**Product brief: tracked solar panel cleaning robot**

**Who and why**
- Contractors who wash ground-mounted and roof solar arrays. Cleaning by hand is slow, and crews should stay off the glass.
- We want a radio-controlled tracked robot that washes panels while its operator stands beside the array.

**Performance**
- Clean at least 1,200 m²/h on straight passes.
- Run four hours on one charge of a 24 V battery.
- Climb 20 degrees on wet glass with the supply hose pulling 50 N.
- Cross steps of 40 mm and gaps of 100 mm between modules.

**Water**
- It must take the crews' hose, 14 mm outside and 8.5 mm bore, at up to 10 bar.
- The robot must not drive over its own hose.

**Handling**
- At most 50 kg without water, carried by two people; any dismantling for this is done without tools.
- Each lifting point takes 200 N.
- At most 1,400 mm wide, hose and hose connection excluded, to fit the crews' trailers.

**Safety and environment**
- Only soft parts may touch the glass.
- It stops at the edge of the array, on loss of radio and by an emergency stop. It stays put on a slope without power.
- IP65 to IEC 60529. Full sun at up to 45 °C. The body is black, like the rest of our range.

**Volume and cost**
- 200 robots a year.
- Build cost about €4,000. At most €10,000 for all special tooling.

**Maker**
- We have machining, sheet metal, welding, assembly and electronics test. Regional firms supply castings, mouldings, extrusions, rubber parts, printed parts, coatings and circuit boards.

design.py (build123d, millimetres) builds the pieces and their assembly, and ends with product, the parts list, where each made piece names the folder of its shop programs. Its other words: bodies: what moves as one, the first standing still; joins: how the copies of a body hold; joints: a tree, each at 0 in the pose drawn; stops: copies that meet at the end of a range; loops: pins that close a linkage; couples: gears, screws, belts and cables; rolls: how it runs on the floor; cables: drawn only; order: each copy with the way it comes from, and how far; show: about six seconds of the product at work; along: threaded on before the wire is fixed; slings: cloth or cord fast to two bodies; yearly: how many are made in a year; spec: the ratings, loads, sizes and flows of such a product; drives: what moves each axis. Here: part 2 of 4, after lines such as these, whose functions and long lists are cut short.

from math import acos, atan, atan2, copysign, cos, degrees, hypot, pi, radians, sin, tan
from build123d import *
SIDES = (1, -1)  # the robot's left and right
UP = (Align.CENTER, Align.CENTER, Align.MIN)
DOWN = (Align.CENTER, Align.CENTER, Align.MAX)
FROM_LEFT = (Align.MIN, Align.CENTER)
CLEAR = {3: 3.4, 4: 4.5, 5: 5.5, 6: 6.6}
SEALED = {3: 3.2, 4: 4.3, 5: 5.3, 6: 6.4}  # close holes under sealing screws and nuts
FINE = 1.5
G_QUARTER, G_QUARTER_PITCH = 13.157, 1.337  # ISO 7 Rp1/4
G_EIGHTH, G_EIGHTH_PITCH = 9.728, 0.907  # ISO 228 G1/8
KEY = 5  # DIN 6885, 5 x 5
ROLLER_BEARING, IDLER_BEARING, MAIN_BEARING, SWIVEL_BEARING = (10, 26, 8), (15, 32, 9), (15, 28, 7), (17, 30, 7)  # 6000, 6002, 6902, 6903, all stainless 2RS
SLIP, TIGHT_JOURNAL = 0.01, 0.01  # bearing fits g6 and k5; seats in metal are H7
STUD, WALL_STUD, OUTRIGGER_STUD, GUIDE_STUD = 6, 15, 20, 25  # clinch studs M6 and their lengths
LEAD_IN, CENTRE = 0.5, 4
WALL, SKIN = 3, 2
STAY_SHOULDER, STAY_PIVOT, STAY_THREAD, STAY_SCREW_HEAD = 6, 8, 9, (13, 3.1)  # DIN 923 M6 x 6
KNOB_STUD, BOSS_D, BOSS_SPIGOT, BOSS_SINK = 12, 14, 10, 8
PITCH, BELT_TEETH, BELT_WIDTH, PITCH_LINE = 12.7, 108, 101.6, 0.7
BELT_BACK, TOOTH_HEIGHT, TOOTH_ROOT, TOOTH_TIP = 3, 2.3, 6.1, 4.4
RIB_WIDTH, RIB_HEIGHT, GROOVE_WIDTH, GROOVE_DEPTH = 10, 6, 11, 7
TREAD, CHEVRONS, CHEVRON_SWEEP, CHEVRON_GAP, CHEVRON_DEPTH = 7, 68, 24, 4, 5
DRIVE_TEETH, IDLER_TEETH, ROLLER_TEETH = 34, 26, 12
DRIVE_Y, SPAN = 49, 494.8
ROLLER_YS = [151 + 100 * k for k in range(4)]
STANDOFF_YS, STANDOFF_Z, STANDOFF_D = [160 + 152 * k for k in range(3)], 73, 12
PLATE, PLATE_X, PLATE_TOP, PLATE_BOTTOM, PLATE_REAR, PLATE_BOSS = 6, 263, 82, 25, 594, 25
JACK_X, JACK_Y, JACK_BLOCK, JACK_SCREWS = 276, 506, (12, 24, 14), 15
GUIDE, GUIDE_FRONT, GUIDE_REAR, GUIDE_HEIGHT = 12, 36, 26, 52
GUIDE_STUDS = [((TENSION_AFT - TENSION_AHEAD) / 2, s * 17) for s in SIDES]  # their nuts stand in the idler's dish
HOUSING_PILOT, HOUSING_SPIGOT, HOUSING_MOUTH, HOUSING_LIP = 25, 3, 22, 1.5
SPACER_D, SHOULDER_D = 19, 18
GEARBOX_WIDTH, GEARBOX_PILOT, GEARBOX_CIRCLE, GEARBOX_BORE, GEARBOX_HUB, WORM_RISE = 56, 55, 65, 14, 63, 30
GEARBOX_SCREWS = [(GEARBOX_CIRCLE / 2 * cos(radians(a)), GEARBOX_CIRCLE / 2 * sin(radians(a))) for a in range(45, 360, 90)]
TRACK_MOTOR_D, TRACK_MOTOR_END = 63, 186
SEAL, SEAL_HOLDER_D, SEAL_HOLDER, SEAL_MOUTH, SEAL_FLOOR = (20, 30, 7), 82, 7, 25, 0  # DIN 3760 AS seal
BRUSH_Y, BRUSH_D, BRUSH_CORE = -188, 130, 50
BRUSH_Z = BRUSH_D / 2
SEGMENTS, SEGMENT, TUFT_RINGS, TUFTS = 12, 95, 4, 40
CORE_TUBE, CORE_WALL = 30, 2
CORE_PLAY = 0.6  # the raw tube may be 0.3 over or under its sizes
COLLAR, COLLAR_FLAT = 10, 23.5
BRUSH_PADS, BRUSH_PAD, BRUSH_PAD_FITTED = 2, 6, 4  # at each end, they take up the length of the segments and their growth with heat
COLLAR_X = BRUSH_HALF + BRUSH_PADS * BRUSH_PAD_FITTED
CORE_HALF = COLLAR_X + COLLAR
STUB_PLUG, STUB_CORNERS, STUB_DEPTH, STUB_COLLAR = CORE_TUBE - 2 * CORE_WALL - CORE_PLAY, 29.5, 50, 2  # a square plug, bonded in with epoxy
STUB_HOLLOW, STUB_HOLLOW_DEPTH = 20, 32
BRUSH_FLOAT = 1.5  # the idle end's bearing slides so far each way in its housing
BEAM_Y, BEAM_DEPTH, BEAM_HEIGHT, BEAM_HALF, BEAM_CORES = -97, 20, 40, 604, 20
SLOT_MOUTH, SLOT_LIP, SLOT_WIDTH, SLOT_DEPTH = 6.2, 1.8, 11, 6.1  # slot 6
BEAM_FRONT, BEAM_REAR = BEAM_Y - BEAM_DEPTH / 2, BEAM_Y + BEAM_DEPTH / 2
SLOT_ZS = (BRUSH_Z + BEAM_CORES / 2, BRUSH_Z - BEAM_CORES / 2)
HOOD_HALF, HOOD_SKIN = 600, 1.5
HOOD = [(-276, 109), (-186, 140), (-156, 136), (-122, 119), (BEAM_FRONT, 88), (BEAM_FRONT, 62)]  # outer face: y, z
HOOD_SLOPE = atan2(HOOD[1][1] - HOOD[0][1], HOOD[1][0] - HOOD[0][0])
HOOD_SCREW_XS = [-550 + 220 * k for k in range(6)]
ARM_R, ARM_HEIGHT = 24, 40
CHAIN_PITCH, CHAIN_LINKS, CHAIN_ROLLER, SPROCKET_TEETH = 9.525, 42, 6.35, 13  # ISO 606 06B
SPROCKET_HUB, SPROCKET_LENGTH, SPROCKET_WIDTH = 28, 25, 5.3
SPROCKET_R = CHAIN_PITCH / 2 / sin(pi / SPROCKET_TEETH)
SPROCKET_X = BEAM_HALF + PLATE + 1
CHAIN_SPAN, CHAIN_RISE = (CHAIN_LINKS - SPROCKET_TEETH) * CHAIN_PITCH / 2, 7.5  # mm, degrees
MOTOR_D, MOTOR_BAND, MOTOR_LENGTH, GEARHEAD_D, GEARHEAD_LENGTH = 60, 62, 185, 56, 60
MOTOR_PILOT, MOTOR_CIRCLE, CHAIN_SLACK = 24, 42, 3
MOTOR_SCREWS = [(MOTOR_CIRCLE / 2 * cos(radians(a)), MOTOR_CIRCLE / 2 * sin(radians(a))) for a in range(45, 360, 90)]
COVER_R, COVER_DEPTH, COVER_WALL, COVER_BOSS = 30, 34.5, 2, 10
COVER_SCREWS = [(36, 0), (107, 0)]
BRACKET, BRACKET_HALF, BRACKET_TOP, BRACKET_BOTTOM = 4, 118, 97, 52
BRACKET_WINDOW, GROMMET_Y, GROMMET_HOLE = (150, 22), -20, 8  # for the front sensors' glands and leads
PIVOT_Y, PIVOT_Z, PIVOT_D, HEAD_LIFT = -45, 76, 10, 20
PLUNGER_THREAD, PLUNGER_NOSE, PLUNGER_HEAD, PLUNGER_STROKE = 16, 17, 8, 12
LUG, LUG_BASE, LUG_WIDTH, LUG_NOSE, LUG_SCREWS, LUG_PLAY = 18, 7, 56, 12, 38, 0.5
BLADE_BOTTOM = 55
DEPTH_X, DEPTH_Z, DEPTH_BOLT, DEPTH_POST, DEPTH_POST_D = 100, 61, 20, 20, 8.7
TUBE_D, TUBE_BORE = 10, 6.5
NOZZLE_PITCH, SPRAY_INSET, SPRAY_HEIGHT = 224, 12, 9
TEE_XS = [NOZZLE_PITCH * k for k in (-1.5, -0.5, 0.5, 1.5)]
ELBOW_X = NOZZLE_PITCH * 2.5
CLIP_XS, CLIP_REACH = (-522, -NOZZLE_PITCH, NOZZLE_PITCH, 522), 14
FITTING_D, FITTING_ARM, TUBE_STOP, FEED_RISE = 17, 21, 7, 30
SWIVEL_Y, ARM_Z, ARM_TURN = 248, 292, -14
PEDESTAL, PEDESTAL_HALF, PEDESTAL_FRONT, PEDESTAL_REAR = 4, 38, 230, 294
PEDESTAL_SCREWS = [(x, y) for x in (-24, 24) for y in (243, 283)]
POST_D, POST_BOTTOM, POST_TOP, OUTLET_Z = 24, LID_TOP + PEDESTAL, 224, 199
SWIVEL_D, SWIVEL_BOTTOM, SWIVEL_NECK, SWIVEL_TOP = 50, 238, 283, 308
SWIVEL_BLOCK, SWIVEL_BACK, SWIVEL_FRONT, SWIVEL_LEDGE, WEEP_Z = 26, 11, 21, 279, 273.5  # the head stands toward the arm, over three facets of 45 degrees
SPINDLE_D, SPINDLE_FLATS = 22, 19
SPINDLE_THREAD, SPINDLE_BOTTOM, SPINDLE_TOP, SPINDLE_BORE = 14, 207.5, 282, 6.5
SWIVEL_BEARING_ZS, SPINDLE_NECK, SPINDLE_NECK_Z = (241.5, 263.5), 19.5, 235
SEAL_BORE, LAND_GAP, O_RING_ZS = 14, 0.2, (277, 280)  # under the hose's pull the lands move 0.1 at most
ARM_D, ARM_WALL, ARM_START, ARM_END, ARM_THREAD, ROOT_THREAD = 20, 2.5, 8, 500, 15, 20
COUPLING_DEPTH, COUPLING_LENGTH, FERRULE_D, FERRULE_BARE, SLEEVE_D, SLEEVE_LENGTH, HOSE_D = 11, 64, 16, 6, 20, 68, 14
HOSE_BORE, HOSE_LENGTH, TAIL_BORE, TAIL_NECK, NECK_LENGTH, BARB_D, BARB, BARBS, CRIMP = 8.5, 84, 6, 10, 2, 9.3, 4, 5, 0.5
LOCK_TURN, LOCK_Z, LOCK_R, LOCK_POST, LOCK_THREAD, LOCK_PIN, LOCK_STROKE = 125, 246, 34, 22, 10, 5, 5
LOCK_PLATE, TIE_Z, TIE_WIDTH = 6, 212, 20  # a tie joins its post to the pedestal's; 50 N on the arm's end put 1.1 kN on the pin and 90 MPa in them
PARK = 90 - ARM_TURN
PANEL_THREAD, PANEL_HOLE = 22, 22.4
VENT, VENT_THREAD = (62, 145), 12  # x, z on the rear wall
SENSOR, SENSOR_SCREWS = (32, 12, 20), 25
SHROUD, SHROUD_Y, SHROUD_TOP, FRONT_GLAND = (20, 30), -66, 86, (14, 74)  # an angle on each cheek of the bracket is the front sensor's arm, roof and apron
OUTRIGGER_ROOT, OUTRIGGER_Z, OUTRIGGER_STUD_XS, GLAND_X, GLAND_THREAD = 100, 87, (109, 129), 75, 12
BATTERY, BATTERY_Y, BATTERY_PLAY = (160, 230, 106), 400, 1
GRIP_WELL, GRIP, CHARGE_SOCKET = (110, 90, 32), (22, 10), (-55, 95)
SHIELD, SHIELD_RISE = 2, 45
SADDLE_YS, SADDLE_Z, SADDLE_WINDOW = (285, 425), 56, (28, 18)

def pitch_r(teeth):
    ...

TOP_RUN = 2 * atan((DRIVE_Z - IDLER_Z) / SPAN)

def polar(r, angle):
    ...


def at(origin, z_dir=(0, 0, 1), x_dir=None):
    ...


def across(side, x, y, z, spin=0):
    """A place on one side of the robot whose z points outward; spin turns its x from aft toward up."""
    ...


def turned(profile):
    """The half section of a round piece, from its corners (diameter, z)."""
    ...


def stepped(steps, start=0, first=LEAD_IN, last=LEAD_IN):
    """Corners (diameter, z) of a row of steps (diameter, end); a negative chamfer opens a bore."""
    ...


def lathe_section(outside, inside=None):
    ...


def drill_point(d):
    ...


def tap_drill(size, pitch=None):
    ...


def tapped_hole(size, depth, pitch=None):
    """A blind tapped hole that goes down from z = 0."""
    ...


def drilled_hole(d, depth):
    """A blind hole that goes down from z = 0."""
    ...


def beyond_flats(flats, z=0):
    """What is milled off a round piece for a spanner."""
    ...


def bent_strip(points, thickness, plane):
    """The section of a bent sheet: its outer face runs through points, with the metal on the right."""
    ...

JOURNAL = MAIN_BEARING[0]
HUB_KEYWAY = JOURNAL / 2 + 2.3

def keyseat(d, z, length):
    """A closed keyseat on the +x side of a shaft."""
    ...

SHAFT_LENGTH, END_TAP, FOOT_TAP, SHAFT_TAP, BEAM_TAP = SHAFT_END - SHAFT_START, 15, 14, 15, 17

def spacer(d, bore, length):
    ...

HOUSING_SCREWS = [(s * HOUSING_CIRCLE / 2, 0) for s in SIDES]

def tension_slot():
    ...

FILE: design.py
def make_idler_guide():
    with BuildPart() as guide:
        with BuildSketch():
            with Locations(((GUIDE_REAR - GUIDE_FRONT) / 2, 0)):
                RectangleRounded(GUIDE_FRONT + GUIDE_REAR, GUIDE_HEIGHT, 5)
            add(tension_slot(), mode=Mode.SUBTRACT)
            with Locations(GUIDE_STUDS):
                Circle(SEALED[STUD] / 2, mode=Mode.SUBTRACT)
        extrude(amount=GUIDE)
        with Locations(at((GUIDE_REAR, 0, GUIDE / 2), (1, 0, 0))):
            Hole(CLEAR[5] / 2, GUIDE_REAR)
    return guide.part


def make_jack_block():
    """The jack bolt's end slides in it, and the disc springs bear on its rear face."""
    with BuildPart() as block:
        with BuildSketch():
            RectangleRounded(*JACK_BLOCK[:2], 3)
            with Locations([(0, s * JACK_SCREWS / 2) for s in SIDES]):
                Circle(CLEAR[4] / 2, mode=Mode.SUBTRACT)
        extrude(amount=JACK_BLOCK[2])
        with Locations(at((0, 0, JACK_X - PLATE_X - PLATE), (1, 0, 0))):
            Hole(SEALED[6] / 2)
    return block.part


def loop_point(s, out, wheels):
    """The point s along a closed belt or chain and out from its pitch line. wheels: both radii, the length of a run, the angle between the runs."""
    r0, r1, run, lean = wheels
    arc0, arc1 = r0 * (pi + lean), r1 * (pi - lean)
    s %= 2 * run + arc0 + arc1
    if s < run:
        return Vector(s, -r0 - out)
    if s < run + arc1:
        return Vector(run, r1 - r0) + Vector(polar(r1 + out, (s - run) / r1 - pi / 2))
    if s < 2 * run + arc1:
        return Vector(polar(r0 + out, pi / 2 - lean)) + Vector(polar(2 * run + arc1 - s, -lean))
    return Vector(polar(r0 + out, pi / 2 - lean + (s - 2 * run - arc1) / r0))


def loop_marks(wheels):
    r0, r1, run, lean = wheels
    return [0, run, run + r1 * (pi - lean), 2 * run + r1 * (pi - lean), 2 * run + r1 * (pi - lean) + r0 * (pi + lean)]


def loop_band(inner, outer, wheels):
    a, b, c, d, e = loop_marks(wheels)
    with BuildSketch() as band:
        for out, mode in ((outer, Mode.ADD), (inner, Mode.SUBTRACT)):
            point = lambda s: loop_point(s, out, wheels)
            with BuildLine():
                Line(point(a), point(b))
                ThreePointArc(point(b), point((b + c) / 2), point(c))
                Line(point(c), point(d))
                ThreePointArc(point(d), point((d + e) / 2), point(a))
            make_face(mode=mode)
    return band.sketch


TRACK = (pitch_r(DRIVE_TEETH), pitch_r(IDLER_TEETH), SPAN, TOP_RUN)
TRACK_LENGTH = loop_marks(TRACK)[-1]


def make_track_belt():
    flank = [(-TOOTH_ROOT / 2, 0), (-TOOTH_ROOT / 2, -PITCH_LINE), (-TOOTH_TIP / 2, -PITCH_LINE - TOOTH_HEIGHT)]
    tooth = flank + [(-s, out) for s, out in flank[::-1]]
    with BuildPart() as belt:
        with BuildSketch():
            add(loop_band(-PITCH_LINE, BELT_BACK - PITCH_LINE, TRACK))
            add([Face(Wire.make_polygon([loop_point(k * TRACK_LENGTH / BELT_TEETH + s, out, TRACK) for s, out in tooth[::-1]])) for k in range(BELT_TEETH)])
        extrude(amount=BELT_WIDTH / 2, both=True)
        extrude(loop_band(-PITCH_LINE - RIB_HEIGHT, 0, TRACK), RIB_WIDTH / 2, both=True)
    return belt.part


def make_track_tread():
    top, edge = BELT_BACK + TREAD - PITCH_LINE, BELT_WIDTH / 2 + 1
    gap = [(0, top - CHEVRON_DEPTH), (CHEVRON_GAP, top - CHEVRON_DEPTH), (CHEVRON_GAP, top + 2), (0, top + 2)]
    section = lambda s, z: Wire.make_polygon([loop_point(s + along, out, TRACK) + Vector(0, 0, z) for along, out in gap])
    with BuildPart() as tread:
        extrude(loop_band(BELT_BACK - PITCH_LINE, top, TRACK), BELT_WIDTH / 2, both=True)
        starts = [k * TRACK_LENGTH / CHEVRONS + 2 for k in range(CHEVRONS)]
        add([Solid.make_loft([section(s, -edge), section(s + CHEVRON_SWEEP, 0), section(s, edge)], ruled=True) for s in starts], mode=Mode.SUBTRACT)
    return tread.part


def make_track_gearmotor():
    """Worm gearbox and motor, with the output along x and the motor aft."""
    with BuildPart() as case:
        with BuildSketch(Plane.YZ):
            RectangleRounded(78, 78, 14)
        extrude(amount=GEARBOX_WIDTH / 2, both=True)
        with BuildSketch(Plane.YZ):
            Circle(GEARBOX_PILOT / 2)
        extrude(amount=GEARBOX_WIDTH / 2 + 2.5, both=True)
        with Locations(at((0, -38, WORM_RISE), (0, 1, 0), (1, 0, 0))):
            Cylinder(23, 86, align=UP)
            with Locations((0, 0, 84)):
                Box(TRACK_MOTOR_D + 1, TRACK_MOTOR_D + 1, 9, align=UP)
                Cylinder(TRACK_MOTOR_D / 2, TRACK_MOTOR_END - 54, align=UP)
                Cylinder(TRACK_MOTOR_D / 2 - 3, TRACK_MOTOR_END - 46, align=UP)
        with Locations(at((0, 0, 0), (1, 0, 0))):
            Hole(24.2 / 2)
            Cylinder(31.2, 14.4, mode=Mode.SUBTRACT)
        with Locations([across(s, GEARBOX_WIDTH / 2, y, z) for s in SIDES for y, z in GEARBOX_SCREWS]):
            Cylinder(6 / 2, 13, align=DOWN, mode=Mode.SUBTRACT)
    return case.part


def make_worm_wheel():
    """The gearbox's hollow output."""
    with BuildPart() as output:
        Cylinder(24 / 2, GEARBOX_HUB)
        Cylinder(31, 14)
        with BuildSketch():
            Circle(GEARBOX_BORE / 2)
            Rectangle(GEARBOX_BORE / 2 + 2.3, KEY, align=FROM_LEFT)
        extrude(amount=GEARBOX_HUB, both=True, mode=Mode.SUBTRACT)
    return output.part


# ---------------------------------------------------------------- Brush head

def beam_section():
    """Outline and holes of the 20 x 40 slotted profile."""
    slot = [(0, SLOT_MOUTH / 2), (SLOT_LIP, SLOT_MOUTH / 2), (SLOT_LIP, SLOT_WIDTH / 2), (3.4, SLOT_WIDTH / 2), (SLOT_DEPTH, 2.8)]
    slot = [(depth, -w) for depth, w in slot] + slot[::-1]
    a, b, c = BEAM_DEPTH / 2, BEAM_HEIGHT / 2, BEAM_CORES / 2
    half = [(a, 1 - b), *[(a - depth, v + w) for v in (-c, c) for depth, w in slot], (a, b - 1), (a - 1, b), *[(-w, b - depth) for depth, w in slot], (1 - a, b)]
    outline = half + [(-u, -v) for u, v in half]
    cores = [[(u, v + centre) for u, v in (polar(tap_drill(5) / 2, k * pi / 12) for k in range(24))] for centre in (-c, c)]
    return outline, [*cores, [(8, -2.6), (8, 2.6), (5.5, 2.6), (2.2, 5.9), (-2.2, 5.9), (-5.5, 2.6), (-8, 2.6), (-8, -2.6), (-5.5, -2.6), (-2.2, -5.9), (2.2, -5.9), (5.5, -2.6)]]


def make_beam():
    outline, holes = beam_section()
    with BuildPart() as beam:
        with BuildSketch(Plane.YZ):
            Polygon(outline, align=None)
            for hole in holes:
                Polygon(hole, align=None, mode=Mode.SUBTRACT)
        extrude(amount=BEAM_HALF, both=True)
        with Locations([across(s, BEAM_HALF, 0, z - BRUSH_Z) for s in SIDES for z in SLOT_ZS]):
            Cylinder(5 / 2, BEAM_TAP, align=DOWN, mode=Mode.SUBTRACT)
    return beam.part


def on_hood(x, up_slope=0, height=0):
    """A place on the spray line's foot, with y up the hood's front face and z out of it."""
    return Pos(x, *HOOD[0]) * Rot(degrees(HOOD_SLOPE), 0, 0) * Pos(0, SPRAY_INSET + up_slope, height)


def make_hood():
    with BuildPart() as hood:
        extrude(bent_strip(HOOD, HOOD_SKIN, Plane.YZ), HOOD_HALF, both=True)
        with Locations([on_hood(x) for x in (-ELBOW_X, *TEE_XS, ELBOW_X)]):
            Hole(10.2 / 2, HOOD_SKIN + 1)
        with Locations([on_hood(x, CLIP_REACH) for x in CLIP_XS]):
            Hole(CLEAR[4] / 2, HOOD_SKIN + 1)
        with Locations([at((x, BEAM_FRONT, SLOT_ZS[0]), (0, 1, 0)) for x in HOOD_SCREW_XS]):
            Hole(CLEAR[5] / 2, HOOD_SKIN + 1)
    return hood.part


BEAM_SCREWS = [(BEAM_Y - BRUSH_Y, z - BRUSH_Z) for z in SLOT_ZS]


def make_end_arm():
    """Built about the brush axis, with x aft and y up."""
    with BuildPart() as arm:
        with BuildSketch() as outline:
            Rectangle(BEAM_REAR - BRUSH_Y, ARM_HEIGHT, align=FROM_LEFT)
            fillet(outline.vertices().group_by(Axis.X)[-1], 3)
            Circle(ARM_R)
            Circle(HOUSING_PILOT / 2, mode=Mode.SUBTRACT)
            with Locations(BEAM_SCREWS):
                Circle(CLEAR[5] / 2, mode=Mode.SUBTRACT)
            with Locations(HOUSING_SCREWS):
                Circle(4 / 2, mode=Mode.SUBTRACT)
        extrude(amount=PLATE)
    return arm.part


DRIVE_PLATE_TAPS = [polar(along, radians(CHAIN_RISE)) for along, _ in COVER_SCREWS] + HOUSING_SCREWS


def make_drive_plate():
    """Built about the brush axis, with x aft and y up; the motor's slots set the chain's slack."""
    with BuildPart() as plate:
        with BuildSketch() as outline:
            Rectangle(BEAM_REAR - BRUSH_Y, ARM_HEIGHT, align=FROM_LEFT)
            fillet(outline.vertices().group_by(Axis.X)[-1], 1)
            with Locations(Rot(0, 0, CHAIN_RISE)):
                with Locations((CHAIN_SPAN / 2, 0)):
                    SlotCenterToCenter(CHAIN_SPAN, 2 * COVER_R)
                with Locations((CHAIN_SPAN, 0)):
                    SlotCenterToCenter(CHAIN_SLACK, MOTOR_PILOT + 0.3, mode=Mode.SUBTRACT)
                    with Locations(MOTOR_SCREWS):
                        SlotCenterToCenter(CHAIN_SLACK, CLEAR[4], mode=Mode.SUBTRACT)
            Circle(HOUSING_PILOT / 2, mode=Mode.SUBTRACT)
            with Locations(BEAM_SCREWS):
                Circle(CLEAR[5] / 2, mode=Mode.SUBTRACT)
            with Locations(DRIVE_PLATE_TAPS):
                Circle(4 / 2, mode=Mode.SUBTRACT)
        extrude(amount=PLATE)
    return plate.part


def make_chain_cover():
    with BuildPart() as cover:
        with BuildSketch():
            with Locations((CHAIN_SPAN / 2, 0)):
                SlotCenterToCenter(CHAIN_SPAN, 2 * COVER_R)
        extrude(amount=COVER_DEPTH)
        chamfer(cover.edges().group_by(Axis.Z)[-1], 1.5)
        with BuildSketch():
            with Locations((CHAIN_SPAN / 2, 0)):
                SlotCenterToCenter(CHAIN_SPAN, 2 * (COVER_R - COVER_WALL))
            with Locations(COVER_SCREWS):
                Circle(COVER_BOSS / 2, mode=Mode.SUBTRACT)
        extrude(amount=COVER_DEPTH - COVER_WALL, mode=Mode.SUBTRACT)
        with Locations(COVER_SCREWS):
            Hole(CLEAR[4] / 2 + 0.1)
    return cover.part


CROSS_SCREW_X = COLLAR_X + COLLAR / 2


def make_core_tube():
    with BuildPart() as tube:
        with BuildSketch():
            Rectangle(CORE_TUBE, CORE_TUBE)
            Rectangle(CORE_TUBE - 2 * CORE_WALL, CORE_TUBE - 2 * CORE_WALL, mode=Mode.SUBTRACT)
        extrude(amount=CORE_HALF, both=True)
        with Locations([at((0, 0, s * CROSS_SCREW_X), (1, 0, 0)) for s in SIDES]):
            Hole(CLEAR[5] / 2)
    return tube.part


def make_brush_collar():
    with BuildPart() as collar:
        with BuildSketch():
            Circle(BRUSH_CORE / 2)
            Rectangle(2 * COLLAR_FLAT, BRUSH_CORE, mode=Mode.INTERSECT)
            Rectangle(CORE_TUBE + CORE_PLAY, CORE_TUBE + CORE_PLAY, mode=Mode.SUBTRACT)
        extrude(amount=COLLAR)
        with Locations(at((0, 0, COLLAR / 2), (1, 0, 0))):
            Hole(CLEAR[5] / 2)
    return collar.part


def make_brush_pad():
    with BuildPart() as pad:
        with BuildSketch():
            Circle(BRUSH_CORE / 2)
            Rectangle(CORE_TUBE, CORE_TUBE, mode=Mode.SUBTRACT)
        extrude(amount=BRUSH_PAD)
    return pad.part


STUB_X = CORE_HALF - STUB_DEPTH
BRUSH_BEARING_XS = (BEAM_HALF - HOUSING_LIP - BRUSH_FLOAT, BEAM_HALF - HOUSING_LIP)  # their outer faces, at the idle end and the drive end
STUB_STEPS = [[(STUB_CORNERS, STUB_DEPTH + STUB_COLLAR), (SHOULDER_D, x - MAIN_BEARING[2] - STUB_X)] for x in BRUSH_BEARING_XS]
IDLE_STUB = stepped([*STUB_STEPS[0], (JOURNAL - SLIP, BRUSH_BEARING_XS[0] - 0.5 - STUB_X)])
DRIVE_STUB = stepped([*STUB_STEPS[1], (JOURNAL + TIGHT_JOURNAL, SPROCKET_X + SPROCKET_LENGTH + 1 - STUB_X)])
SPROCKET_KEY, STUB_TAP = 20, 10
STUB_SEAT = (JOURNAL, SPROCKET_X + SPROCKET_LENGTH / 2 - STUB_X, SPROCKET_KEY)


def stub(profile):
    """A journal on a hollow square plug, whose collar stops on the core tube's end."""
    with BuildPart(mode=Mode.PRIVATE) as part:
        revolve(lathe_section(profile), Axis.Z)
        with BuildSketch():
            Circle(STUB_CORNERS)
            Rectangle(STUB_PLUG, STUB_PLUG, mode=Mode.SUBTRACT)
        extrude(amount=STUB_DEPTH, mode=Mode.SUBTRACT)
        with Locations(at((0, 0, 0), (0, 0, -1))):
            add(drilled_hole(STUB_HOLLOW, STUB_HOLLOW_DEPTH), mode=Mode.SUBTRACT)
        with Locations(at((0, 0, CROSS_SCREW_X - STUB_X), (1, 0, 0))):
            Hole(5 / 2)
    return part.part


def make_idle_stub():
    with BuildPart() as idle:
        add(stub(IDLE_STUB))
        with Locations((0, 0, IDLE_STUB[-1][1])):
            add(tapped_hole(6, STUB_TAP), mode=Mode.SUBTRACT)
    return idle.part


def make_drive_stub():
    with BuildPart() as drive:
        add(stub(DRIVE_STUB))
        extrude(keyseat(*STUB_SEAT), KEY, mode=Mode.SUBTRACT)
    return drive.part


def make_brush_segment():
    """A polypropylene core, which water does not swell, with staggered rings of nylon tufts."""
    # At work the depth bolts let the bristles bend 5 to 10 on the glass; they are drawn straight and as solid tufts
    step, ring = 2 * pi / TUFTS, SEGMENT / TUFT_RINGS
    tuft = [(BRUSH_CORE / 2 + 3, -0.42), (BRUSH_D / 2, -0.3), (BRUSH_D / 2, 0.3), (BRUSH_CORE / 2 + 3, 0.42)]
    with BuildPart() as segment:
        Cylinder(BRUSH_CORE / 2, SEGMENT, align=UP)
        for k in range(TUFT_RINGS):
            with BuildSketch(Plane.XY.offset(k * ring + 0.5)):
                Polygon([polar(r, (n + k / 2 + share) * step) for n in range(TUFTS) for r, share in tuft], align=None)
            extrude(amount=ring - 1)
        Box(CORE_TUBE + CORE_PLAY, CORE_TUBE + CORE_PLAY, SEGMENT, align=UP, mode=Mode.SUBTRACT)
    return segment.part


def make_brush_gearmotor():
    """Its face lies at z = 0, the motor under it."""
    with BuildPart() as case:
        revolve(lathe_section(stepped([(MOTOR_D - 8, 14 - MOTOR_LENGTH), (MOTOR_D, -GEARHEAD_LENGTH - 50), (MOTOR_BAND, -GEARHEAD_LENGTH),
                                       (GEARHEAD_D - 10, 22 - GEARHEAD_LENGTH), (GEARHEAD_D, 0), (MOTOR_PILOT, 3)], -MOTOR_LENGTH, 2)), Axis.Z)
        with Locations((0, 0, -MOTOR_LENGTH)):
            Cylinder(9, 8, align=DOWN)  # lead gland
        with Locations((0, 0, 3)):
            Cylinder(JOURNAL / 2 + 0.1, 25, align=DOWN, mode=Mode.SUBTRACT)
        with Locations((0, 0, -22)):
            Cylinder(15.2, 8.4, align=DOWN, mode=Mode.SUBTRACT)
        with Locations(MOTOR_SCREWS):
            Cylinder(4 / 2, 12, align=DOWN, mode=Mode.SUBTRACT)
    return case.part


MOTOR_SEAT = (JOURNAL, SPROCKET_X + SPROCKET_LENGTH / 2 - BEAM_HALF, SPROCKET_KEY)


def make_brush_motor_shaft():
    with BuildPart() as shaft:
        revolve(lathe_section(stepped([(30, -22.2), (JOURNAL, SPROCKET_X + SPROCKET_LENGTH + 1 - BEAM_HALF)], -30.2)), Axis.Z)
        extrude(keyseat(*MOTOR_SEAT), KEY, mode=Mode.SUBTRACT)
    return shaft.part


SET_SCREW_Z, SET_SCREW = 10, 5


def make_sprocket():
    with BuildPart() as sprocket:
        with BuildSketch(Plane.XY.offset(SPROCKET_LENGTH - SPROCKET_WIDTH)):
            Circle(SPROCKET_R + 1.7)
            with PolarLocations(SPROCKET_R, SPROCKET_TEETH):
                Circle(CHAIN_ROLLER / 2 + 0.1, mode=Mode.SUBTRACT)
                Polygon((0, -3.27), (3, -4.5), (3, 4.5), (0, 3.27), align=None, mode=Mode.SUBTRACT)
        extrude(amount=SPROCKET_WIDTH)
        Cylinder(SPROCKET_HUB / 2, SPROCKET_LENGTH, align=UP)
        with BuildSketch():
            Circle(JOURNAL / 2 + 0.01)
            Rectangle(HUB_KEYWAY, KEY, align=FROM_LEFT)
        extrude(amount=SPROCKET_LENGTH, mode=Mode.SUBTRACT)
        with Locations(at((0, 0, SET_SCREW_Z), (1, 0, 0))):
            Cylinder(5 / 2, SPROCKET_HUB, align=UP, mode=Mode.SUBTRACT)
    return sprocket.part


CHAIN = (SPROCKET_R, SPROCKET_R, CHAIN_SPAN, 0)


def make_chain():
    step = 2 * pi * SPROCKET_R / SPROCKET_TEETH
    run = CHAIN_LINKS // 2
    along = [k * CHAIN_PITCH if k * CHAIN_PITCH < CHAIN_SPAN else CHAIN_SPAN + (k - CHAIN_SPAN / CHAIN_PITCH) * step for k in range(run)]
    pins = [loop_point(s + half * loop_marks(CHAIN)[2], 0, CHAIN) for half in (0, 1) for s in along]
    with BuildPart() as chain:
        with Locations(pins):
            Cylinder(CHAIN_ROLLER / 2, 12.4)
        for z in (-5.4, 2.9):  # link plates
            extrude(Pos(0, 0, z) * loop_band(-4.1, 4.1, CHAIN), 2.5, dir=(0, 0, 1))
    return chain.part


def make_head_bracket():
    """Its noses lean by the head's lift, so that the lugs' feet meet them flat."""
    reach = PIVOT_Y - BEAM_REAR - LUG_BASE
    nose = lambda z: (PIVOT_Y - (reach - (z - PIVOT_Z) * sin(radians(HEAD_LIFT))) / cos(radians(HEAD_LIFT)), z)
    with BuildPart() as bracket:
        extrude(bent_strip([(-BRACKET_HALF, BEAM_REAR), (-BRACKET_HALF, 0), (BRACKET_HALF, 0), (BRACKET_HALF, BEAM_REAR)], BRACKET, Plane.XY.offset(BRACKET_BOTTOM)),
                BRACKET_TOP - BRACKET_BOTTOM, dir=(0, 0, 1))
        with BuildSketch(Plane.YZ):
            Polygon((BEAM_REAR, BRACKET_BOTTOM), (PIVOT_Y, BRACKET_BOTTOM), (PIVOT_Y - 20, PIVOT_Z - 14), nose(BRACKET_TOP - 8), nose(BRACKET_TOP), (BEAM_REAR, BRACKET_TOP), align=None)
            with Locations((PIVOT_Y, PIVOT_Z)):
                Circle(PIVOT_D / 2 + 0.1)
            with Locations((GROMMET_Y, FRONT_GLAND[1])):
                Circle(GROMMET_HOLE / 2)
        extrude(amount=BRACKET_HALF, both=True, mode=Mode.SUBTRACT)
        with BuildSketch(Plane.XZ):
            with Locations((0, FRONT_GLAND[1])):
                RectangleRounded(*BRACKET_WINDOW, 6)
        extrude(amount=BRACKET, mode=Mode.SUBTRACT)
        with Locations([at((s * DEPTH_X, -BRACKET, DEPTH_Z), (0, -1, 0)) for s in SIDES]):
            Hole(DEPTH_POST_D / 2, BRACKET)
    return bracket.part


LUG_PIVOT = (PIVOT_Z - BRUSH_Z, PIVOT_Y - BEAM_REAR)  # y, z in the lug
LUG_LOW, LUG_HIGH, LUG_REACH = -BEAM_HEIGHT / 2, LUG_PIVOT[0] + LUG_NOSE, LUG_PIVOT[1] + LUG_NOSE
LUG_HOLES = [(s * LUG_SCREWS / 2, z - BRUSH_Z) for s in SIDES for z in SLOT_ZS]
BLADE_LOW = BLADE_BOTTOM - BRUSH_Z

def make_head_lug():
    """Its foot lies on z = 0; its blade points aft along z and rests on the depth bolt."""
    with BuildPart() as lug:
        with BuildSketch(Plane.YZ) as blade:
            Polygon((BLADE_LOW, 0), (LUG_HIGH, 0), (LUG_HIGH, LUG_REACH), (BLADE_LOW, LUG_REACH), align=None)
            fillet(blade.vertices().sort_by_distance((LUG_HIGH, LUG_REACH))[0], LUG_NOSE)
            with Locations(LUG_PIVOT):
                Circle(PLUNGER_THREAD / 2, mode=Mode.SUBTRACT)
        extrude(amount=LUG / 2, both=True)
        with BuildSketch():
            with Locations((0, (LUG_LOW + LUG_HIGH) / 2)):
                Rectangle(LUG_WIDTH, LUG_HIGH - LUG_LOW)
            with Locations(LUG_HOLES):
                Circle(CLEAR[5] / 2, mode=Mode.SUBTRACT)
        extrude(amount=LUG_BASE)
    return lug.part


def make_head_plunger():
    """The plunger's body; its shoulder lies on z = 0."""
    with BuildPart() as body:
        with BuildSketch():
            RegularPolygon(19 / 2, 6, major_radius=False)
        extrude(amount=PLUNGER_HEAD)
        Cylinder(PLUNGER_THREAD / 2, PLUNGER_NOSE, align=DOWN)
        Hole(PIVOT_D / 2 + 0.02)
        with Locations((0, 0, 4)):
            Cylinder(12.2 / 2, PLUNGER_STROKE + 2, align=DOWN, mode=Mode.SUBTRACT)
    return body.part


def make_head_pin():
    """Its spring holds it in the bracket's cheek; drawn out and turned, it rests clear."""
    pin, collar = PIVOT_D - 0.04, 2 - PLUNGER_STROKE
    with BuildPart() as bolt:
        revolve(lathe_section(stepped([(pin, collar), (12, collar + 2), (pin, PLUNGER_HEAD), (17, PLUNGER_HEAD + 14), (28, PLUNGER_HEAD + 22)], -PLUNGER_NOSE - PLUNGER_STROKE, 1, 2)), Axis.Z)
    return bolt.part


# ---------------------------------------------------------------- Water

def make_pedestal_plate():
    with BuildPart() as plate:
        with BuildSketch():
            with Locations((0, (PEDESTAL_FRONT + PEDESTAL_REAR) / 2 - SWIVEL_Y)):
                RectangleRounded(2 * PEDESTAL_HALF, PEDESTAL_REAR - PEDESTAL_FRONT, 2)
            with Locations([(x, y - SWIVEL_Y) for x, y in PEDESTAL_SCREWS]):
                Circle(CLEAR[4] / 2, mode=Mode.SUBTRACT)
        extrude(amount=PEDESTAL)
    return plate.part


def make_lock_post():
    """Built about the plunger's axis, with y up."""
    with BuildPart() as post:
        with BuildSketch():
            Rectangle(LOCK_POST, LOCK_Z - POST_BOTTOM, align=(Align.CENTER, Align.MAX))
            Circle(LOCK_POST / 2)
            Circle(LOCK_THREAD / 2, mode=Mode.SUBTRACT)
        extrude(amount=LOCK_PLATE)
    return post.part


def make_lock_tie():
    """Built about the swivel's axis; its saddle is welded on the pedestal's post, its end on the lock's."""
    with BuildPart() as tie:
        with BuildSketch():
            Rectangle(LOCK_R - LOCK_PLATE, TIE_WIDTH, align=FROM_LEFT)
            Circle(POST_D / 2, mode=Mode.SUBTRACT)
        extrude(amount=LOCK_PLATE)
    return tie.part


POST_HEIGHT, POST_TAP, PASSAGE, POST_PASSAGE = POST_TOP - POST_BOTTOM, 19, 10, 30
PEDESTAL_POST = stepped([(POST_D, POST_HEIGHT)])
OUTLET_TAP, OUTLET_THREAD = 13.5, 9


def make_pedestal_post():
    with BuildPart() as post:
        revolve(lathe_section(PEDESTAL_POST), Axis.Z)
        with Locations((0, 0, POST_HEIGHT)):
            add(tapped_hole(SPINDLE_THREAD, POST_TAP, FINE), mode=Mode.SUBTRACT)
        revolve(turned([(0, POST_HEIGHT), (PASSAGE, POST_HEIGHT), (PASSAGE, POST_HEIGHT - POST_PASSAGE), (0, POST_HEIGHT - POST_PASSAGE - drill_point(PASSAGE))]), Axis.Z, mode=Mode.SUBTRACT)
        with Locations(at((0, -POST_D / 2, OUTLET_Z - POST_BOTTOM), (0, -1, 0))):
            add(tapped_hole(G_QUARTER, OUTLET_TAP, G_QUARTER_PITCH), mode=Mode.SUBTRACT)
    return post.part


CLIP_Z = SWIVEL_BEARING_ZS[1] + SWIVEL_BEARING[2]
SPINDLE_CLIP, BODY_CLIP = (16.2, 20.8, 1), (25.4, 31.4, 1.2)  # DIN 471 17 and DIN 472 30, as they sit in their grooves
SWIVEL_JOURNAL, SPINDLE_LAND = SWIVEL_BEARING[0] - SLIP, SEAL_BORE - 2 * LAND_GAP
WEEP_ROOM, SEAL_MOUTH_Z = 27, CLIP_Z + 3.5  # what passes the O-rings gathers over the upper bearing's seal and leaves by the weep plug
O_RING, O_GROOVE = (11, 1.5), (11.5, 2)
SPINDLE_COLLAR = (POST_TOP, POST_TOP + 9)
SPINDLE = (stepped([(d, z - SPINDLE_BOTTOM) for d, z in [
    (SPINDLE_THREAD, POST_TOP - 2.5), (SPINDLE_THREAD - 2.4, POST_TOP), (SPINDLE_D, SPINDLE_NECK_Z), (SPINDLE_NECK, SWIVEL_BEARING_ZS[0]),
    (SWIVEL_JOURNAL, CLIP_Z), (SPINDLE_CLIP[0], CLIP_Z + SPINDLE_CLIP[2] + 0.1), (SWIVEL_JOURNAL, SEAL_MOUTH_Z - 1),
    *[step for z in O_RING_ZS for step in ((SPINDLE_LAND, z - O_GROOVE[1] / 2), (O_GROOVE[0], z + O_GROOVE[1] / 2))], (SPINDLE_LAND, SPINDLE_TOP)]], first=1),
    stepped([(SPINDLE_BORE, SPINDLE_TOP - SPINDLE_BOTTOM)], 0, 0, 0))
SPACERS_Z = SWIVEL_BEARING_ZS[0] + SWIVEL_BEARING[2]
SWIVEL_SPACER, SPINDLE_SPACER = (spacer(d, bore, SWIVEL_BEARING_ZS[1] - SPACERS_Z) for d, bore in ((SWIVEL_BEARING[1] - 0.2, 25), (SPINDLE_NECK, SWIVEL_BEARING[0] + 0.5)))


def make_swivel_spacer():
    """It holds the bearings' outer rings apart."""
    with BuildPart() as sleeve:
        revolve(lathe_section(*SWIVEL_SPACER), Axis.Z)
    return sleeve.part


def make_spindle_spacer():
    """It holds their inner rings apart."""
    with BuildPart() as sleeve:
        revolve(lathe_section(*SPINDLE_SPACER), Axis.Z)
    return sleeve.part


def make_swivel_spindle():
    with BuildPart() as spindle:
        revolve(lathe_section(*SPINDLE), Axis.Z)
        extrude(beyond_flats(SPINDLE_FLATS, SPINDLE_COLLAR[0] - SPINDLE_BOTTOM), SPINDLE_COLLAR[1] - SPINDLE_COLLAR[0], mode=Mode.SUBTRACT)
    return spindle.part


SWIVEL_HEIGHT, NECK_HEIGHT = SWIVEL_TOP - SWIVEL_BOTTOM, SWIVEL_NECK - SWIVEL_BOTTOM
SWIVEL_OUTSIDE = stepped([(SWIVEL_D, SWIVEL_HEIGHT)], first=1, last=0)
SWIVEL_INSIDE = stepped([(d, z - SWIVEL_BOTTOM) for d, z in [
    (SWIVEL_BEARING[1], SWIVEL_BEARING_ZS[0] - BODY_CLIP[2] - 0.1), (BODY_CLIP[1], SWIVEL_BEARING_ZS[0]), (SWIVEL_BEARING[1], CLIP_Z), (WEEP_ROOM, SEAL_MOUTH_Z)]], 0, -LEAD_IN, 0) + [
    (d, z - SWIVEL_BOTTOM) for d, z in [(SEAL_BORE + 1, SEAL_MOUTH_Z), (SEAL_BORE, SEAL_MOUTH_Z + 1.5), (SEAL_BORE, SPINDLE_TOP + 1), (PASSAGE, SPINDLE_TOP + 1), (PASSAGE, ARM_Z), (0, ARM_Z + drill_point(PASSAGE))]]
FACETS = ((90, SWIVEL_BLOCK / 2), (180, SWIVEL_BACK), (270, SWIVEL_BLOCK / 2))
ARM_TAP, WEEP_TAP, INDEX_D, INDEX_DEPTH = 15.5, 11, 5.2, 4.5
INDEX_WAY = Vector(polar(1, radians(LOCK_TURN - ARM_TURN - PARK)))
INDEX_HOLE = INDEX_WAY * SWIVEL_D / 2 + Vector(0, 0, LOCK_Z - SWIVEL_BOTTOM)


def make_swivel_body():
    with BuildPart() as body:
        revolve(turned(SWIVEL_OUTSIDE + [(0, SWIVEL_HEIGHT)] + SWIVEL_INSIDE[::-1]), Axis.Z)
        for turn, flat in FACETS:
            with BuildSketch(Plane.XZ.rotated((0, 0, turn))):
                Polygon((flat, NECK_HEIGHT), (flat + SWIVEL_D / 2, NECK_HEIGHT - SWIVEL_D / 2), (flat + SWIVEL_D / 2, SWIVEL_HEIGHT), (flat, SWIVEL_HEIGHT), align=None)
            extrude(amount=SWIVEL_D / 2, both=True, mode=Mode.SUBTRACT)
        with Locations((SWIVEL_FRONT, 0, SWIVEL_LEDGE - SWIVEL_BOTTOM)):
            Box(SWIVEL_D, SWIVEL_D, SWIVEL_HEIGHT, align=(Align.MIN, Align.CENTER, Align.MIN), mode=Mode.SUBTRACT)
        with Locations(at((SWIVEL_FRONT, 0, ARM_Z - SWIVEL_BOTTOM), (1, 0, 0))):
            add(tapped_hole(ARM_D, ARM_TAP, FINE), mode=Mode.SUBTRACT)
        with Locations(at((SWIVEL_D / 2, 0, WEEP_Z - SWIVEL_BOTTOM), (1, 0, 0))):
            add(tapped_hole(5, WEEP_TAP), mode=Mode.SUBTRACT)
        with Locations(at(INDEX_HOLE, INDEX_WAY)):
            add(drilled_hole(INDEX_D, INDEX_DEPTH), mode=Mode.SUBTRACT)
    return body.part


ARM_LENGTH = ARM_END - ARM_START
HOSE_ARM = (stepped([(ARM_D, ARM_LENGTH)], 0, 1, 1), stepped([(ARM_D - 2 * ARM_WALL, ARM_LENGTH)], 0, 0, 0))


def make_hose_arm():
    with BuildPart() as arm:
        revolve(lathe_section(*HOSE_ARM), Axis.Z)
    return arm.part


LOCK_NOSE, LOCK_HEAD = LOCK_R - SWIVEL_D / 2 - 1, 6


def make_arm_lock():
    """The plunger's body; its shoulder lies on z = 0."""
    with BuildPart() as body:
        with BuildSketch():
            RegularPolygon(12 / 2, 6, major_radius=False)
        extrude(amount=LOCK_HEAD)
        Cylinder(LOCK_THREAD / 2, LOCK_NOSE, align=DOWN)
        Hole(LOCK_PIN / 2 + 0.04)
        with Locations((0, 0, 2)):
            Cylinder(7.2 / 2, LOCK_STROKE + 2, align=DOWN, mode=Mode.SUBTRACT)
    return body.part


def make_lock_pin():
    """Drawn out and turned into its rest; turned back, its spring drives it in."""
    knob = LOCK_HEAD + LOCK_STROKE
    with BuildPart() as pin:
        revolve(lathe_section(stepped([(LOCK_PIN, 0), (7, 2), (LOCK_PIN, knob), (11, knob + 6), (18, knob + 12)], -LOCK_NOSE, last=1.5)), Axis.Z)
    return pin.part


HOSE_START = COUPLING_LENGTH + NECK_LENGTH
FERRULE_LENGTH = NECK_LENGTH + BARBS * BARB + 2


def make_hose_coupling():
    """Hexagon socket for the arm, union nut turned by hand, a neck for the ferrule, and the barbed tail that goes into the hose."""
    barbs = [corner for k in range(BARBS) for corner in ((BARB_D, HOSE_START + BARB * k), (HOSE_BORE - 0.2, HOSE_START + BARB * (k + 1)))]
    with BuildPart() as coupling:
        revolve(lathe_section(stepped([(22, 22), (16, 28), (18, 42), (14.5, COUPLING_LENGTH), (TAIL_NECK, HOSE_START)], last=0) + barbs), Axis.Z)
        with BuildSketch():
            RegularPolygon(24 / 2, 6, major_radius=False)
        extrude(amount=16)
        with BuildSketch(Plane.XY.offset(29)):  # the union nut's fluted grip
            Circle(14)
            with PolarLocations(15.5, 8):
                Circle(3, mode=Mode.SUBTRACT)
        extrude(amount=13)
        Hole(TAIL_BORE / 2)
        Cylinder(ARM_D / 2, COUPLING_DEPTH + 1, align=UP, mode=Mode.SUBTRACT)
    return coupling.part


def make_hose_ferrule():
    """As crimped: its lip grips the tail's neck, and its barrel squeezes the hose on the barbs."""
    with BuildPart() as ferrule:
        revolve(lathe_section(stepped([(FERRULE_D, FERRULE_LENGTH)]), stepped([(TAIL_NECK, NECK_LENGTH), (HOSE_D - CRIMP, FERRULE_LENGTH)], 0, 0, -0.3)), Axis.Z)
    return ferrule.part


def make_hose_sleeve():
    with BuildPart() as sleeve:
        revolve(lathe_section(stepped([(SLEEVE_D, SLEEVE_LENGTH)]), stepped([(FERRULE_D - 0.3, FERRULE_LENGTH - FERRULE_BARE), (HOSE_D, SLEEVE_LENGTH)], 0, -LEAD_IN, 0)), Axis.Z)
    return sleeve.part


def make_ring(bore, d, length):
    with BuildPart() as ring:
        with BuildSketch():
            Circle(d / 2)
            Circle(bore / 2, mode=Mode.SUBTRACT)
        extrude(amount=length)
    return ring.part


SHORT_TUBE, LONG_TUBE = NOZZLE_PITCH / 2 - 2 * TUBE_STOP, NOZZLE_PITCH - 2 * TUBE_STOP


def make_short_tube():
    return make_ring(TUBE_BORE, TUBE_D, SHORT_TUBE)


def make_long_tube():
    return make_ring(TUBE_BORE, TUBE_D, LONG_TUBE)


COLLET_D, COLLET_DEPTH, COLLET_HEAD = 13, 7, 4.5
PORT = [(0, 0), (TUBE_BORE, 0), (TUBE_BORE, TUBE_STOP), (TUBE_D, TUBE_STOP), (TUBE_D, FITTING_ARM - COLLET_DEPTH), (COLLET_D, FITTING_ARM - COLLET_DEPTH), (COLLET_D, FITTING_ARM), (0, FITTING_ARM)]
FEED_WAY = (0, *polar(1, radians(FEED_RISE) - HOOD_SLOPE))
STEM_END = SPRAY_HEIGHT + HOOD_SKIN + 7


def make_fitting(ways, stem):
    """A push-in fitting with a port along each way; its G1/8 stem passes down through the hood."""
    with BuildPart() as fitting:
        Sphere(FITTING_D / 2 - 1, rotation=(20, 30, 0))
        for way in ways:
            with Locations(at((0, 0, 0), way)):
                Cylinder(FITTING_D / 2 - 1.5, FITTING_ARM, align=UP)
                with Locations((0, 0, TUBE_STOP + 1)):
                    Cylinder(FITTING_D / 2, FITTING_ARM - TUBE_STOP - 1, align=UP)
        if stem:
            Cylinder(7, SPRAY_HEIGHT, align=DOWN)
            Cylinder(G_EIGHTH / 2, STEM_END, align=DOWN)
            Cylinder(5 / 2, STEM_END, align=DOWN, mode=Mode.SUBTRACT)
        Sphere(TUBE_BORE / 2 + 0.5, rotation=(20, 30, 0), mode=Mode.SUBTRACT)
        for way in ways:
            with Locations(at((0, 0, 0), way)):
                add(Solid.revolve(turned(PORT).face(), 360, Axis.Z), mode=Mode.SUBTRACT)
    return fitting.part


def make_release_collar():
    with BuildPart() as collar:
        revolve(lathe_section(stepped([(COLLET_D, 1), (FITTING_D, COLLET_HEAD)], -COLLET_DEPTH, 0, 1), stepped([(TUBE_D, COLLET_HEAD)], -COLLET_DEPTH, 0, -LEAD_IN)), Axis.Z)
    return collar.part


OUTLET_FACE, OUTLET_LENGTH = POST_D / 2 + 1, 25


def make_outlet():
    with BuildPart() as outlet:
        with BuildSketch():
            RegularPolygon(19 / 2, 6, major_radius=False)
        extrude(amount=12)
        revolve(lathe_section(stepped([(G_QUARTER, 0), (FITTING_D, OUTLET_LENGTH)], -OUTLET_THREAD)), Axis.Z)
        Hole(TUBE_BORE / 2)
        with Locations((0, 0, OUTLET_LENGTH - FITTING_ARM)):
            add(Solid.revolve(turned(PORT).face(), 360, Axis.Z), mode=Mode.SUBTRACT)
    return outlet.part


def make_nozzle():
    # Its tip is swivelled 25 degrees forward, so that the fan meets the glass ahead of the brush; it is drawn straight
    with BuildPart() as nozzle:
        with BuildSketch():
            RegularPolygon(13 / 2, 6, major_radius=False)
        extrude(amount=9)
        revolve(lathe_section(stepped([(9, 13), (11.5, 22), (7, 25)], 9, 0, 1)), Axis.Z)
        revolve(turned([(0, 0), (G_EIGHTH, 0), (G_EIGHTH, 8), (5, 8), (5, 20), (1.5, 22), (1.5, 25), (0, 25)]), Axis.Z, mode=Mode.SUBTRACT)
    return nozzle.part


CLIP_FOOT = 3.5


def make_clip(d, foot, screw):
    with BuildPart() as clip:
        with BuildSketch(Plane.YZ):
            with Locations((0, SPRAY_HEIGHT)):
                Circle(d / 2 + 1.6)
            Polygon((-3, 0), (CLIP_REACH + screw + 1, 0), (CLIP_REACH + screw + 1, foot), (-3, foot), align=None)
            with Locations((0, SPRAY_HEIGHT + 0.01)):
                Circle(d / 2, mode=Mode.SUBTRACT)
        extrude(amount=screw + 1, both=True)
        with Locations((0, CLIP_REACH, 0)):
            Hole(CLEAR[screw] / 2)
    return clip.part


FEED_TEE = on_hood(0, 0, SPRAY_HEIGHT)
FEED_OUT = Vector(0, *polar(1, radians(FEED_RISE)))
FEED_START = Vector(0, SWIVEL_Y - OUTLET_FACE - OUTLET_LENGTH + FITTING_ARM - TUBE_STOP, OUTLET_Z)
FEED_BOW = [(0, 95, 225), (0, 10, 242), (0, -65, 235), (0, -125, 207), (0, -190, 167)]


def make_feed_tube():
    grip = FITTING_ARM - TUBE_STOP + COLLET_HEAD + 3
    end = FEED_TEE.position + FEED_OUT * TUBE_STOP
    with BuildPart() as tube:
        with BuildLine() as path:
            first = Line(FEED_START, FEED_START - Vector(0, grip, 0))
            last = Line(end + FEED_OUT * grip, end)
            Spline(first @ 1, *FEED_BOW, last @ 0, tangents=[first % 1, last % 0])
        with BuildSketch(Plane(FEED_START, (1, 0, 0), (0, -1, 0))):
            Circle(TUBE_D / 2)
            Circle(TUBE_BORE / 2, mode=Mode.SUBTRACT)
        sweep(path=path.wire())
    return tube.part


# ---------------------------------------------------------------- Bought parts

def make_screw(kind, d, length):
    """ISO 4762 "cap", ISO 7380 "button", ISO 7045 "pan" or ISO 4017 "hex"."""
    head, high, key = {"cap": {3: (5.5, 3, 2.5), 4: (7, 4, 3), 5: (8.5, 5, 4), 6: (10, 6, 5)}, "button": {4: (7.6, 2.2, 2.5), 5: (9.5, 2.75, 3), 6: (10.5, 3.3, 4)},
                       "pan": {3: (5.6, 2.4, 2)}, "hex": {4: (7, 2.8, 7), 6: (10, 4, 10)}}[kind][d]
    crown = [(head, 0.9 * high), (0.9 * head, high)] if kind == "cap" else [(head, 0.2 * high), (0.82 * head, 0.65 * high), (0.48 * head, high)]
    with BuildPart() as screw:
        revolve(lathe_section(stepped([(d, 0)], -length, 0.12 * d, 0) + ([] if kind == "hex" else [(head, 0), *crown])), Axis.Z)
        with BuildSketch(Plane.XY.offset(high)):
            RegularPolygon(key / 2, 6, major_radius=False)
        if kind == "hex":
            extrude(amount=-high)
        else:
            extrude(amount=-0.55 * high, mode=Mode.SUBTRACT)
    return screw.part


def make_set_screw(d, length):
    with BuildPart() as screw:
        revolve(lathe_section(stepped([(d, 0)], -length, 0.6, 0)), Axis.Z)
        with BuildSketch():
            RegularPolygon(d / 4, 6, major_radius=False)
        extrude(amount=-2.3, mode=Mode.SUBTRACT)
    return screw.part


def make_weep_plug():
    with BuildPart() as plug:
        add(make_set_screw(5, SET_SCREW))
        Hole(2.4 / 2)
    return plug.part


def make_stay_screw():
    """Its shoulder seats on z = 0."""
    head, high = STAY_SCREW_HEAD
    with BuildPart() as screw:
        revolve(lathe_section(stepped([(6, 0), (STAY_PIVOT - 0.03, STAY_SHOULDER), (head, STAY_SHOULDER + high)], -STAY_THREAD)), Axis.Z)
        with Locations((0, 0, STAY_SHOULDER + high)):
            Box(head, 1.6, high / 2, align=DOWN, mode=Mode.SUBTRACT)
    return screw.part


def make_disc_stack(bore, d, thickness, discs, length):
    """Disc springs face to face, as fitted; the rim of the first lies on z = 0."""
    pitch, land = length / discs, 0.6
    gap = lambda k, mouth, root: [(mouth, (k - 1) * pitch + thickness), (root, k * pitch), (mouth, (k + 1) * pitch - thickness)]
    outside = [corner for k in range(1, discs + 1, 2) for corner in gap(k, d, bore + land)]
    inside = [corner for k in range(0, discs, 2) for corner in gap(k, bore, d - land)]
    with BuildPart() as stack:
        revolve(lathe_section([(d, 0), *outside[:-1], (bore, length)], inside[1:]), Axis.Z)
    return stack.part


def make_grommet():
    """The sheet lies on z = 0, in its groove."""
    with BuildPart() as grommet:
        revolve(lathe_section(stepped([(GROMMET_HOLE + 4, 0), (GROMMET_HOLE + 0.2, BRACKET), (GROMMET_HOLE + 0.9, BRACKET + 1.5)], -1.5), stepped([(3.2, BRACKET + 1.5)], -1.5, 0, 0)), Axis.Z)
    return grommet.part


def make_stud(length):
    """Its head is pressed flush into the sheet at z = 0."""
    with BuildPart() as stud:
        revolve(lathe_section(stepped([(STUD, length)], 0, 0, 0.6)), Axis.Z)
    return stud.part


def make_thumb_screw(d, length):
    with BuildPart() as screw:
        revolve(lathe_section(stepped([(d, 0), (2 * d, 1.5 * d), (4 * d, 2.3 * d)], -length)), Axis.Z)
    return screw.part


def make_plug(hole, sheet, head):
    """A push-in plug with its head on z = 0; its stem is 0.9 over the hole."""
    with BuildPart() as plug:
        revolve(lathe_section(stepped([(hole + 0.9, 0), (10, head)], -sheet - 2, 1)), Axis.Z)
    return plug.part


def make_nut(d, flats, height, insert=0):
    with BuildPart() as nut:
        with BuildSketch():
            RegularPolygon(flats / 2, 6, major_radius=False)
        extrude(amount=height)
        if insert:
            Cylinder(flats / 2 - 0.25, height + insert, align=UP)
        Hole(d / 2)
    return nut.part


def make_bearing(size):
    """Inner ring, and outer ring with balls and seals."""
    bore, d, width = size
    land = bore + 0.32 * (d - bore)
    with BuildPart() as inner:
        revolve(lathe_section(stepped([(land, width)], 0, 0, 0), stepped([(bore, width)], 0, -0.3, -0.3)), Axis.Z)
    with BuildPart() as outer:
        revolve(lathe_section(stepped([(d, width)], 0, 0.3, 0.3), stepped([(land + 0.6, width)], 0, 0, 0)), Axis.Z)
    return inner.part, outer.part


def make_e_clip(groove, d, thickness):
    with BuildPart() as clip:
        with BuildSketch():
            Circle(d / 2)
            Circle(groove / 2, mode=Mode.SUBTRACT)
            Rectangle(d, 0.82 * groove, align=FROM_LEFT, mode=Mode.SUBTRACT)
        extrude(amount=thickness)
    return clip.part


def make_circlip(bore, d, thickness):
    with BuildPart() as clip:
        add(make_ring(bore, d, thickness))
        with Locations((d / 2, 0, 0)):
            Box(d, 3, 3 * thickness, mode=Mode.SUBTRACT)
    return clip.part


def make_key(length):
    """It lies along z, with its height along x."""
    with BuildPart() as key:
        with BuildSketch(Plane((0, 0, 0), (0, 0, 1), (1, 0, 0))):
            SlotOverall(length, KEY)
        extrude(amount=KEY)
    return key.part


def make_o_ring(bore, cord):
    with BuildPart() as ring:
        Torus((bore + cord) / 2, cord / 2)
    return ring.part


def make_lip_seal():
    """The dust lip is on its back, at +z, toward the track; the room between the lips is packed with grease."""
    bore, d, width = SEAL
    with BuildPart() as seal:
        revolve(turned([(d + 0.2, 0), (d + 0.2, width), (bore - 0.2, width), (bore + 2, width - 1.5), (bore - 0.3, 2), (bore + 3, 1),
                        (bore + 4, width - 1.5), (d - 3, width - 1.5), (d - 3, 0)]), Axis.Z)
    return seal.part


def make_slot_nut(d):
    """Its shoulders bear on the lips at z = 0."""
    with BuildPart() as nut:
        with BuildSketch(Plane.YZ):
            Polygon((-3.5, -3.1), (3.5, -3.1), (5, -1.5), (5, 0), (2.9, 0), (2.9, 1.2), (-2.9, 1.2), (-2.9, 0), (-5, 0), (-5, -1.5), align=None)
        extrude(amount=6, both=True)
        Hole(d / 2)
    return nut.part


def make_star_knob():
    with BuildPart() as knob:
        with BuildSketch(Plane.XY.offset(9)):
            Circle(15)
            with PolarLocations(17.5, 5):
                Circle(6, mode=Mode.SUBTRACT)
        extrude(amount=8)
        revolve(lathe_section(stepped([(5, 0), (12, 10)], -KNOB_STUD, last=0)), Axis.Z)
    return knob.part


def make_pull_knob():
    with BuildPart() as knob:
        revolve(turned([(4, 0), (10, 0), (8, 8), (16, 12), (16, 15), (12, 17), (0, 17), (0, 9), (4, 9)]), Axis.Z)
    return knob.part


SPACER_STUD = 6


def make_board_spacer():
    with BuildPart() as pillar:
        with BuildSketch():
            RegularPolygon(5.5 / 2, 6, major_radius=False)
        extrude(amount=SHIELD_RISE)
        Cylinder(3 / 2, SPACER_STUD, align=DOWN)
        with Locations((0, 0, SHIELD_RISE)):
            Hole(3 / 2, 8)
    return pillar.part


def make_cable_saddle():
    """The leads pass along x."""
    wide, high = SADDLE_WINDOW
    with BuildPart() as saddle:
        Box(20, wide + 6, 2, align=UP)
        with BuildSketch(Plane.YZ):
            with Locations((0, 2 + high / 2)):
                RectangleRounded(wide + 3, high + 3, 2.5)
                RectangleRounded(wide, high, 1, mode=Mode.SUBTRACT)
        extrude(amount=3, both=True)
    return saddle.part


def make_breather():
    with BuildPart() as breather:
        revolve(lathe_section(stepped([(VENT_THREAD, 0), (15.5, 6)], -10, last=1.5)), Axis.Z)
        with BuildSketch():
            RegularPolygon(16 / 2, 6, major_radius=False)
        extrude(amount=3)
        Cylinder(7 / 2, 10, align=DOWN, mode=Mode.SUBTRACT)
    return breather.part


PANEL_BACK, TERMINAL = 34, 5


def make_panel_part(front):
    """A 22 mm panel part: front is its outline (diameter, z) before the wall; two terminals stand behind it."""
    with BuildPart() as part:
        revolve(turned([(0, 6 - PANEL_BACK), (19, 6 - PANEL_BACK), (19, -14), (PANEL_THREAD, -14), (PANEL_THREAD, 0), *front, (0, front[-1][1])]), Axis.Z)
        with Locations([(s * TERMINAL, 0, -PANEL_BACK) for s in SIDES]):
            Box(0.8, 6.3, 6, align=UP)
    return part.part


SOCKET_NOSE, SOCKET_FRONT, PLUG_LENGTH = 24, 12, 58


def make_brush_socket():
    with BuildPart() as socket:
        add(make_panel_part([(32, 0), (32, 3), (SOCKET_NOSE, 3), (SOCKET_NOSE, SOCKET_FRONT)]))
        with Locations((0, 17.5, 0)):
            Box(12, 5, 14, align=UP)
        with Locations(at((0, 18, 26), (0, 1, 0.15))):
            Cylinder(15, 4, align=UP)  # spring flap, held open by the plug
        with Locations((0, 19.5, 10)):
            Box(10, 4, 6, align=UP)
    return socket.part


def make_brush_plug():
    with BuildPart() as plug:
        revolve(lathe_section(stepped([(29, 13), (24, 17), (26, 34), (21, 38), (24, 50), (18, PLUG_LENGTH)], 0, 1, 1)), Axis.Z)
        Cylinder(SOCKET_NOSE / 2, SOCKET_FRONT - 2, align=UP, mode=Mode.SUBTRACT)
        with PolarLocations(15, 12):
            Cylinder(1.2, 13, align=UP, mode=Mode.SUBTRACT)
    return plug.part


def make_antenna_socket():
    with BuildPart() as socket:
        with BuildSketch(Plane.XY.offset(-WALL)):
            RegularPolygon(9 / 2, 6, major_radius=False)
        extrude(amount=-3)
        revolve(lathe_section(stepped([(4.5, -WALL), (6.35, 9)], -14, 0, 0.3)), Axis.Z)
    return socket.part


ANTENNA_LEAN = 18


def make_antenna():
    """It screws on along z; the whip stands up along y."""
    with BuildPart() as antenna:
        revolve(turned([(6.35, 0), (9, 0), (9, 9), (7.5, 9), (7.5, 24), (0, 24), (0, 6.5), (6.35, 6.5)]), Axis.Z)
        with Locations((0, 0, 25)):
            Sphere(4.6, rotation=(20, 30, 0))
        with Locations(at((0, 0, 25), (0, 1, 0))):
            Cone(4.2, 3.2, 80, align=UP)
    return antenna.part


def make_edge_sensor():
    """Its back lies on y = 0 and it looks down; its lead leaves at the inboard end."""
    with BuildPart() as sensor:
        Box(*SENSOR, align=(Align.CENTER, Align.MIN, Align.CENTER))
        chamfer(sensor.edges().filter_by(Axis.Y), 1)
        with Locations((0, SENSOR[1] / 2, -SENSOR[2] / 2)):
            Cylinder(10 / 2, 0.5, align=UP, mode=Mode.SUBTRACT)
        with Locations([at((s * SENSOR_SCREWS / 2, 0, 0), (0, 1, 0)) for s in SIDES]):
            Hole(SEALED[3] / 2)
    return sensor.part


GLAND_LENGTH = 22


def make_gland():
    with BuildPart() as gland:
        revolve(lathe_section(stepped([(GLAND_THREAD, 5.5), (16.7, GLAND_LENGTH)], -8, last=2.4)), Axis.Z)
        with BuildSketch():
            RegularPolygon(15 / 2, 6, major_radius=False)
        extrude(amount=3.5)
        Hole(4 / 2)
    return gland.part


BATTERY_PLUG, XT60, XT60_DEPTH = (55, 95), (16, 9, 14), 12
XT60_POLE, XT60_SIGNAL, XT30_POLE, XH_POLE = 3.6, 2.8, 2.5, 1.25


def make_battery():
    with BuildPart() as pack:
        Box(*BATTERY, align=UP)
        fillet(pack.edges().filter_by(Axis.Z), 8)
        chamfer(pack.edges().group_by(Axis.Z)[-1], 2)
        with Locations((*BATTERY_PLUG, BATTERY[2] - XT60_DEPTH)):
            add(make_block(XT60), mode=Mode.SUBTRACT)  # XT60 socket
        with Locations((*BATTERY_PLUG, BATTERY[2])):
            Box(30, 30, 5, align=DOWN, mode=Mode.SUBTRACT)  # finger well
        with Locations((0, 0, BATTERY[2])):
            Box(*GRIP_WELL, align=DOWN, mode=Mode.SUBTRACT)
            Box(GRIP_WELL[0], *GRIP, align=DOWN)  # sunk carrying grip
        with Locations((*CHARGE_SOCKET, BATTERY[2])):
            Cylinder(12, 8, align=DOWN, mode=Mode.SUBTRACT)
            Cylinder(9, 8, align=DOWN)  # capped charging socket: the pack is charged off the robot
    return pack.part


def make_battery_plug():
    with BuildPart() as plug:
        add(make_block((XT60[0] + 0.06, XT60[1] + 0.06, XT60[2])))
        with Locations([(s * XT60_POLE, 0) for s in SIDES]):
            Hole(4.4 / 2)
        with Locations((0, -XT60_SIGNAL)):
            Hole(1.4 / 2)
    return plug.part


def make_block(size):
    with BuildPart(mode=Mode.PRIVATE) as block:
        Box(*size, align=UP)
        chamfer(block.edges().filter_by(Axis.Z), 1.5)
    return block.part


# ---------------------------------------------------------------- Places

def meshing(teeth, y):
    """The spin at which a wheel on the bottom run has a gap on the belt's nearest tooth."""
    ahead = round((y - DRIVE_Y) / PITCH) * PITCH - (y - DRIVE_Y)
    return degrees(ahead / pitch_r(teeth)) - 90 + 180 / teeth


def sideways(x, y, z):
    """Flat pieces that serve both sides: x aft, y up, thickness toward +x."""
    return across(1, x, y, z)


def wall_side(side, x, thickness):
    return x if side > 0 else -x - thickness


ROLLERS = [(s, y) for s in SIDES for y in ROLLER_YS]
STANDOFFS = [(s, y) for s in SIDES for y in STANDOFF_YS]
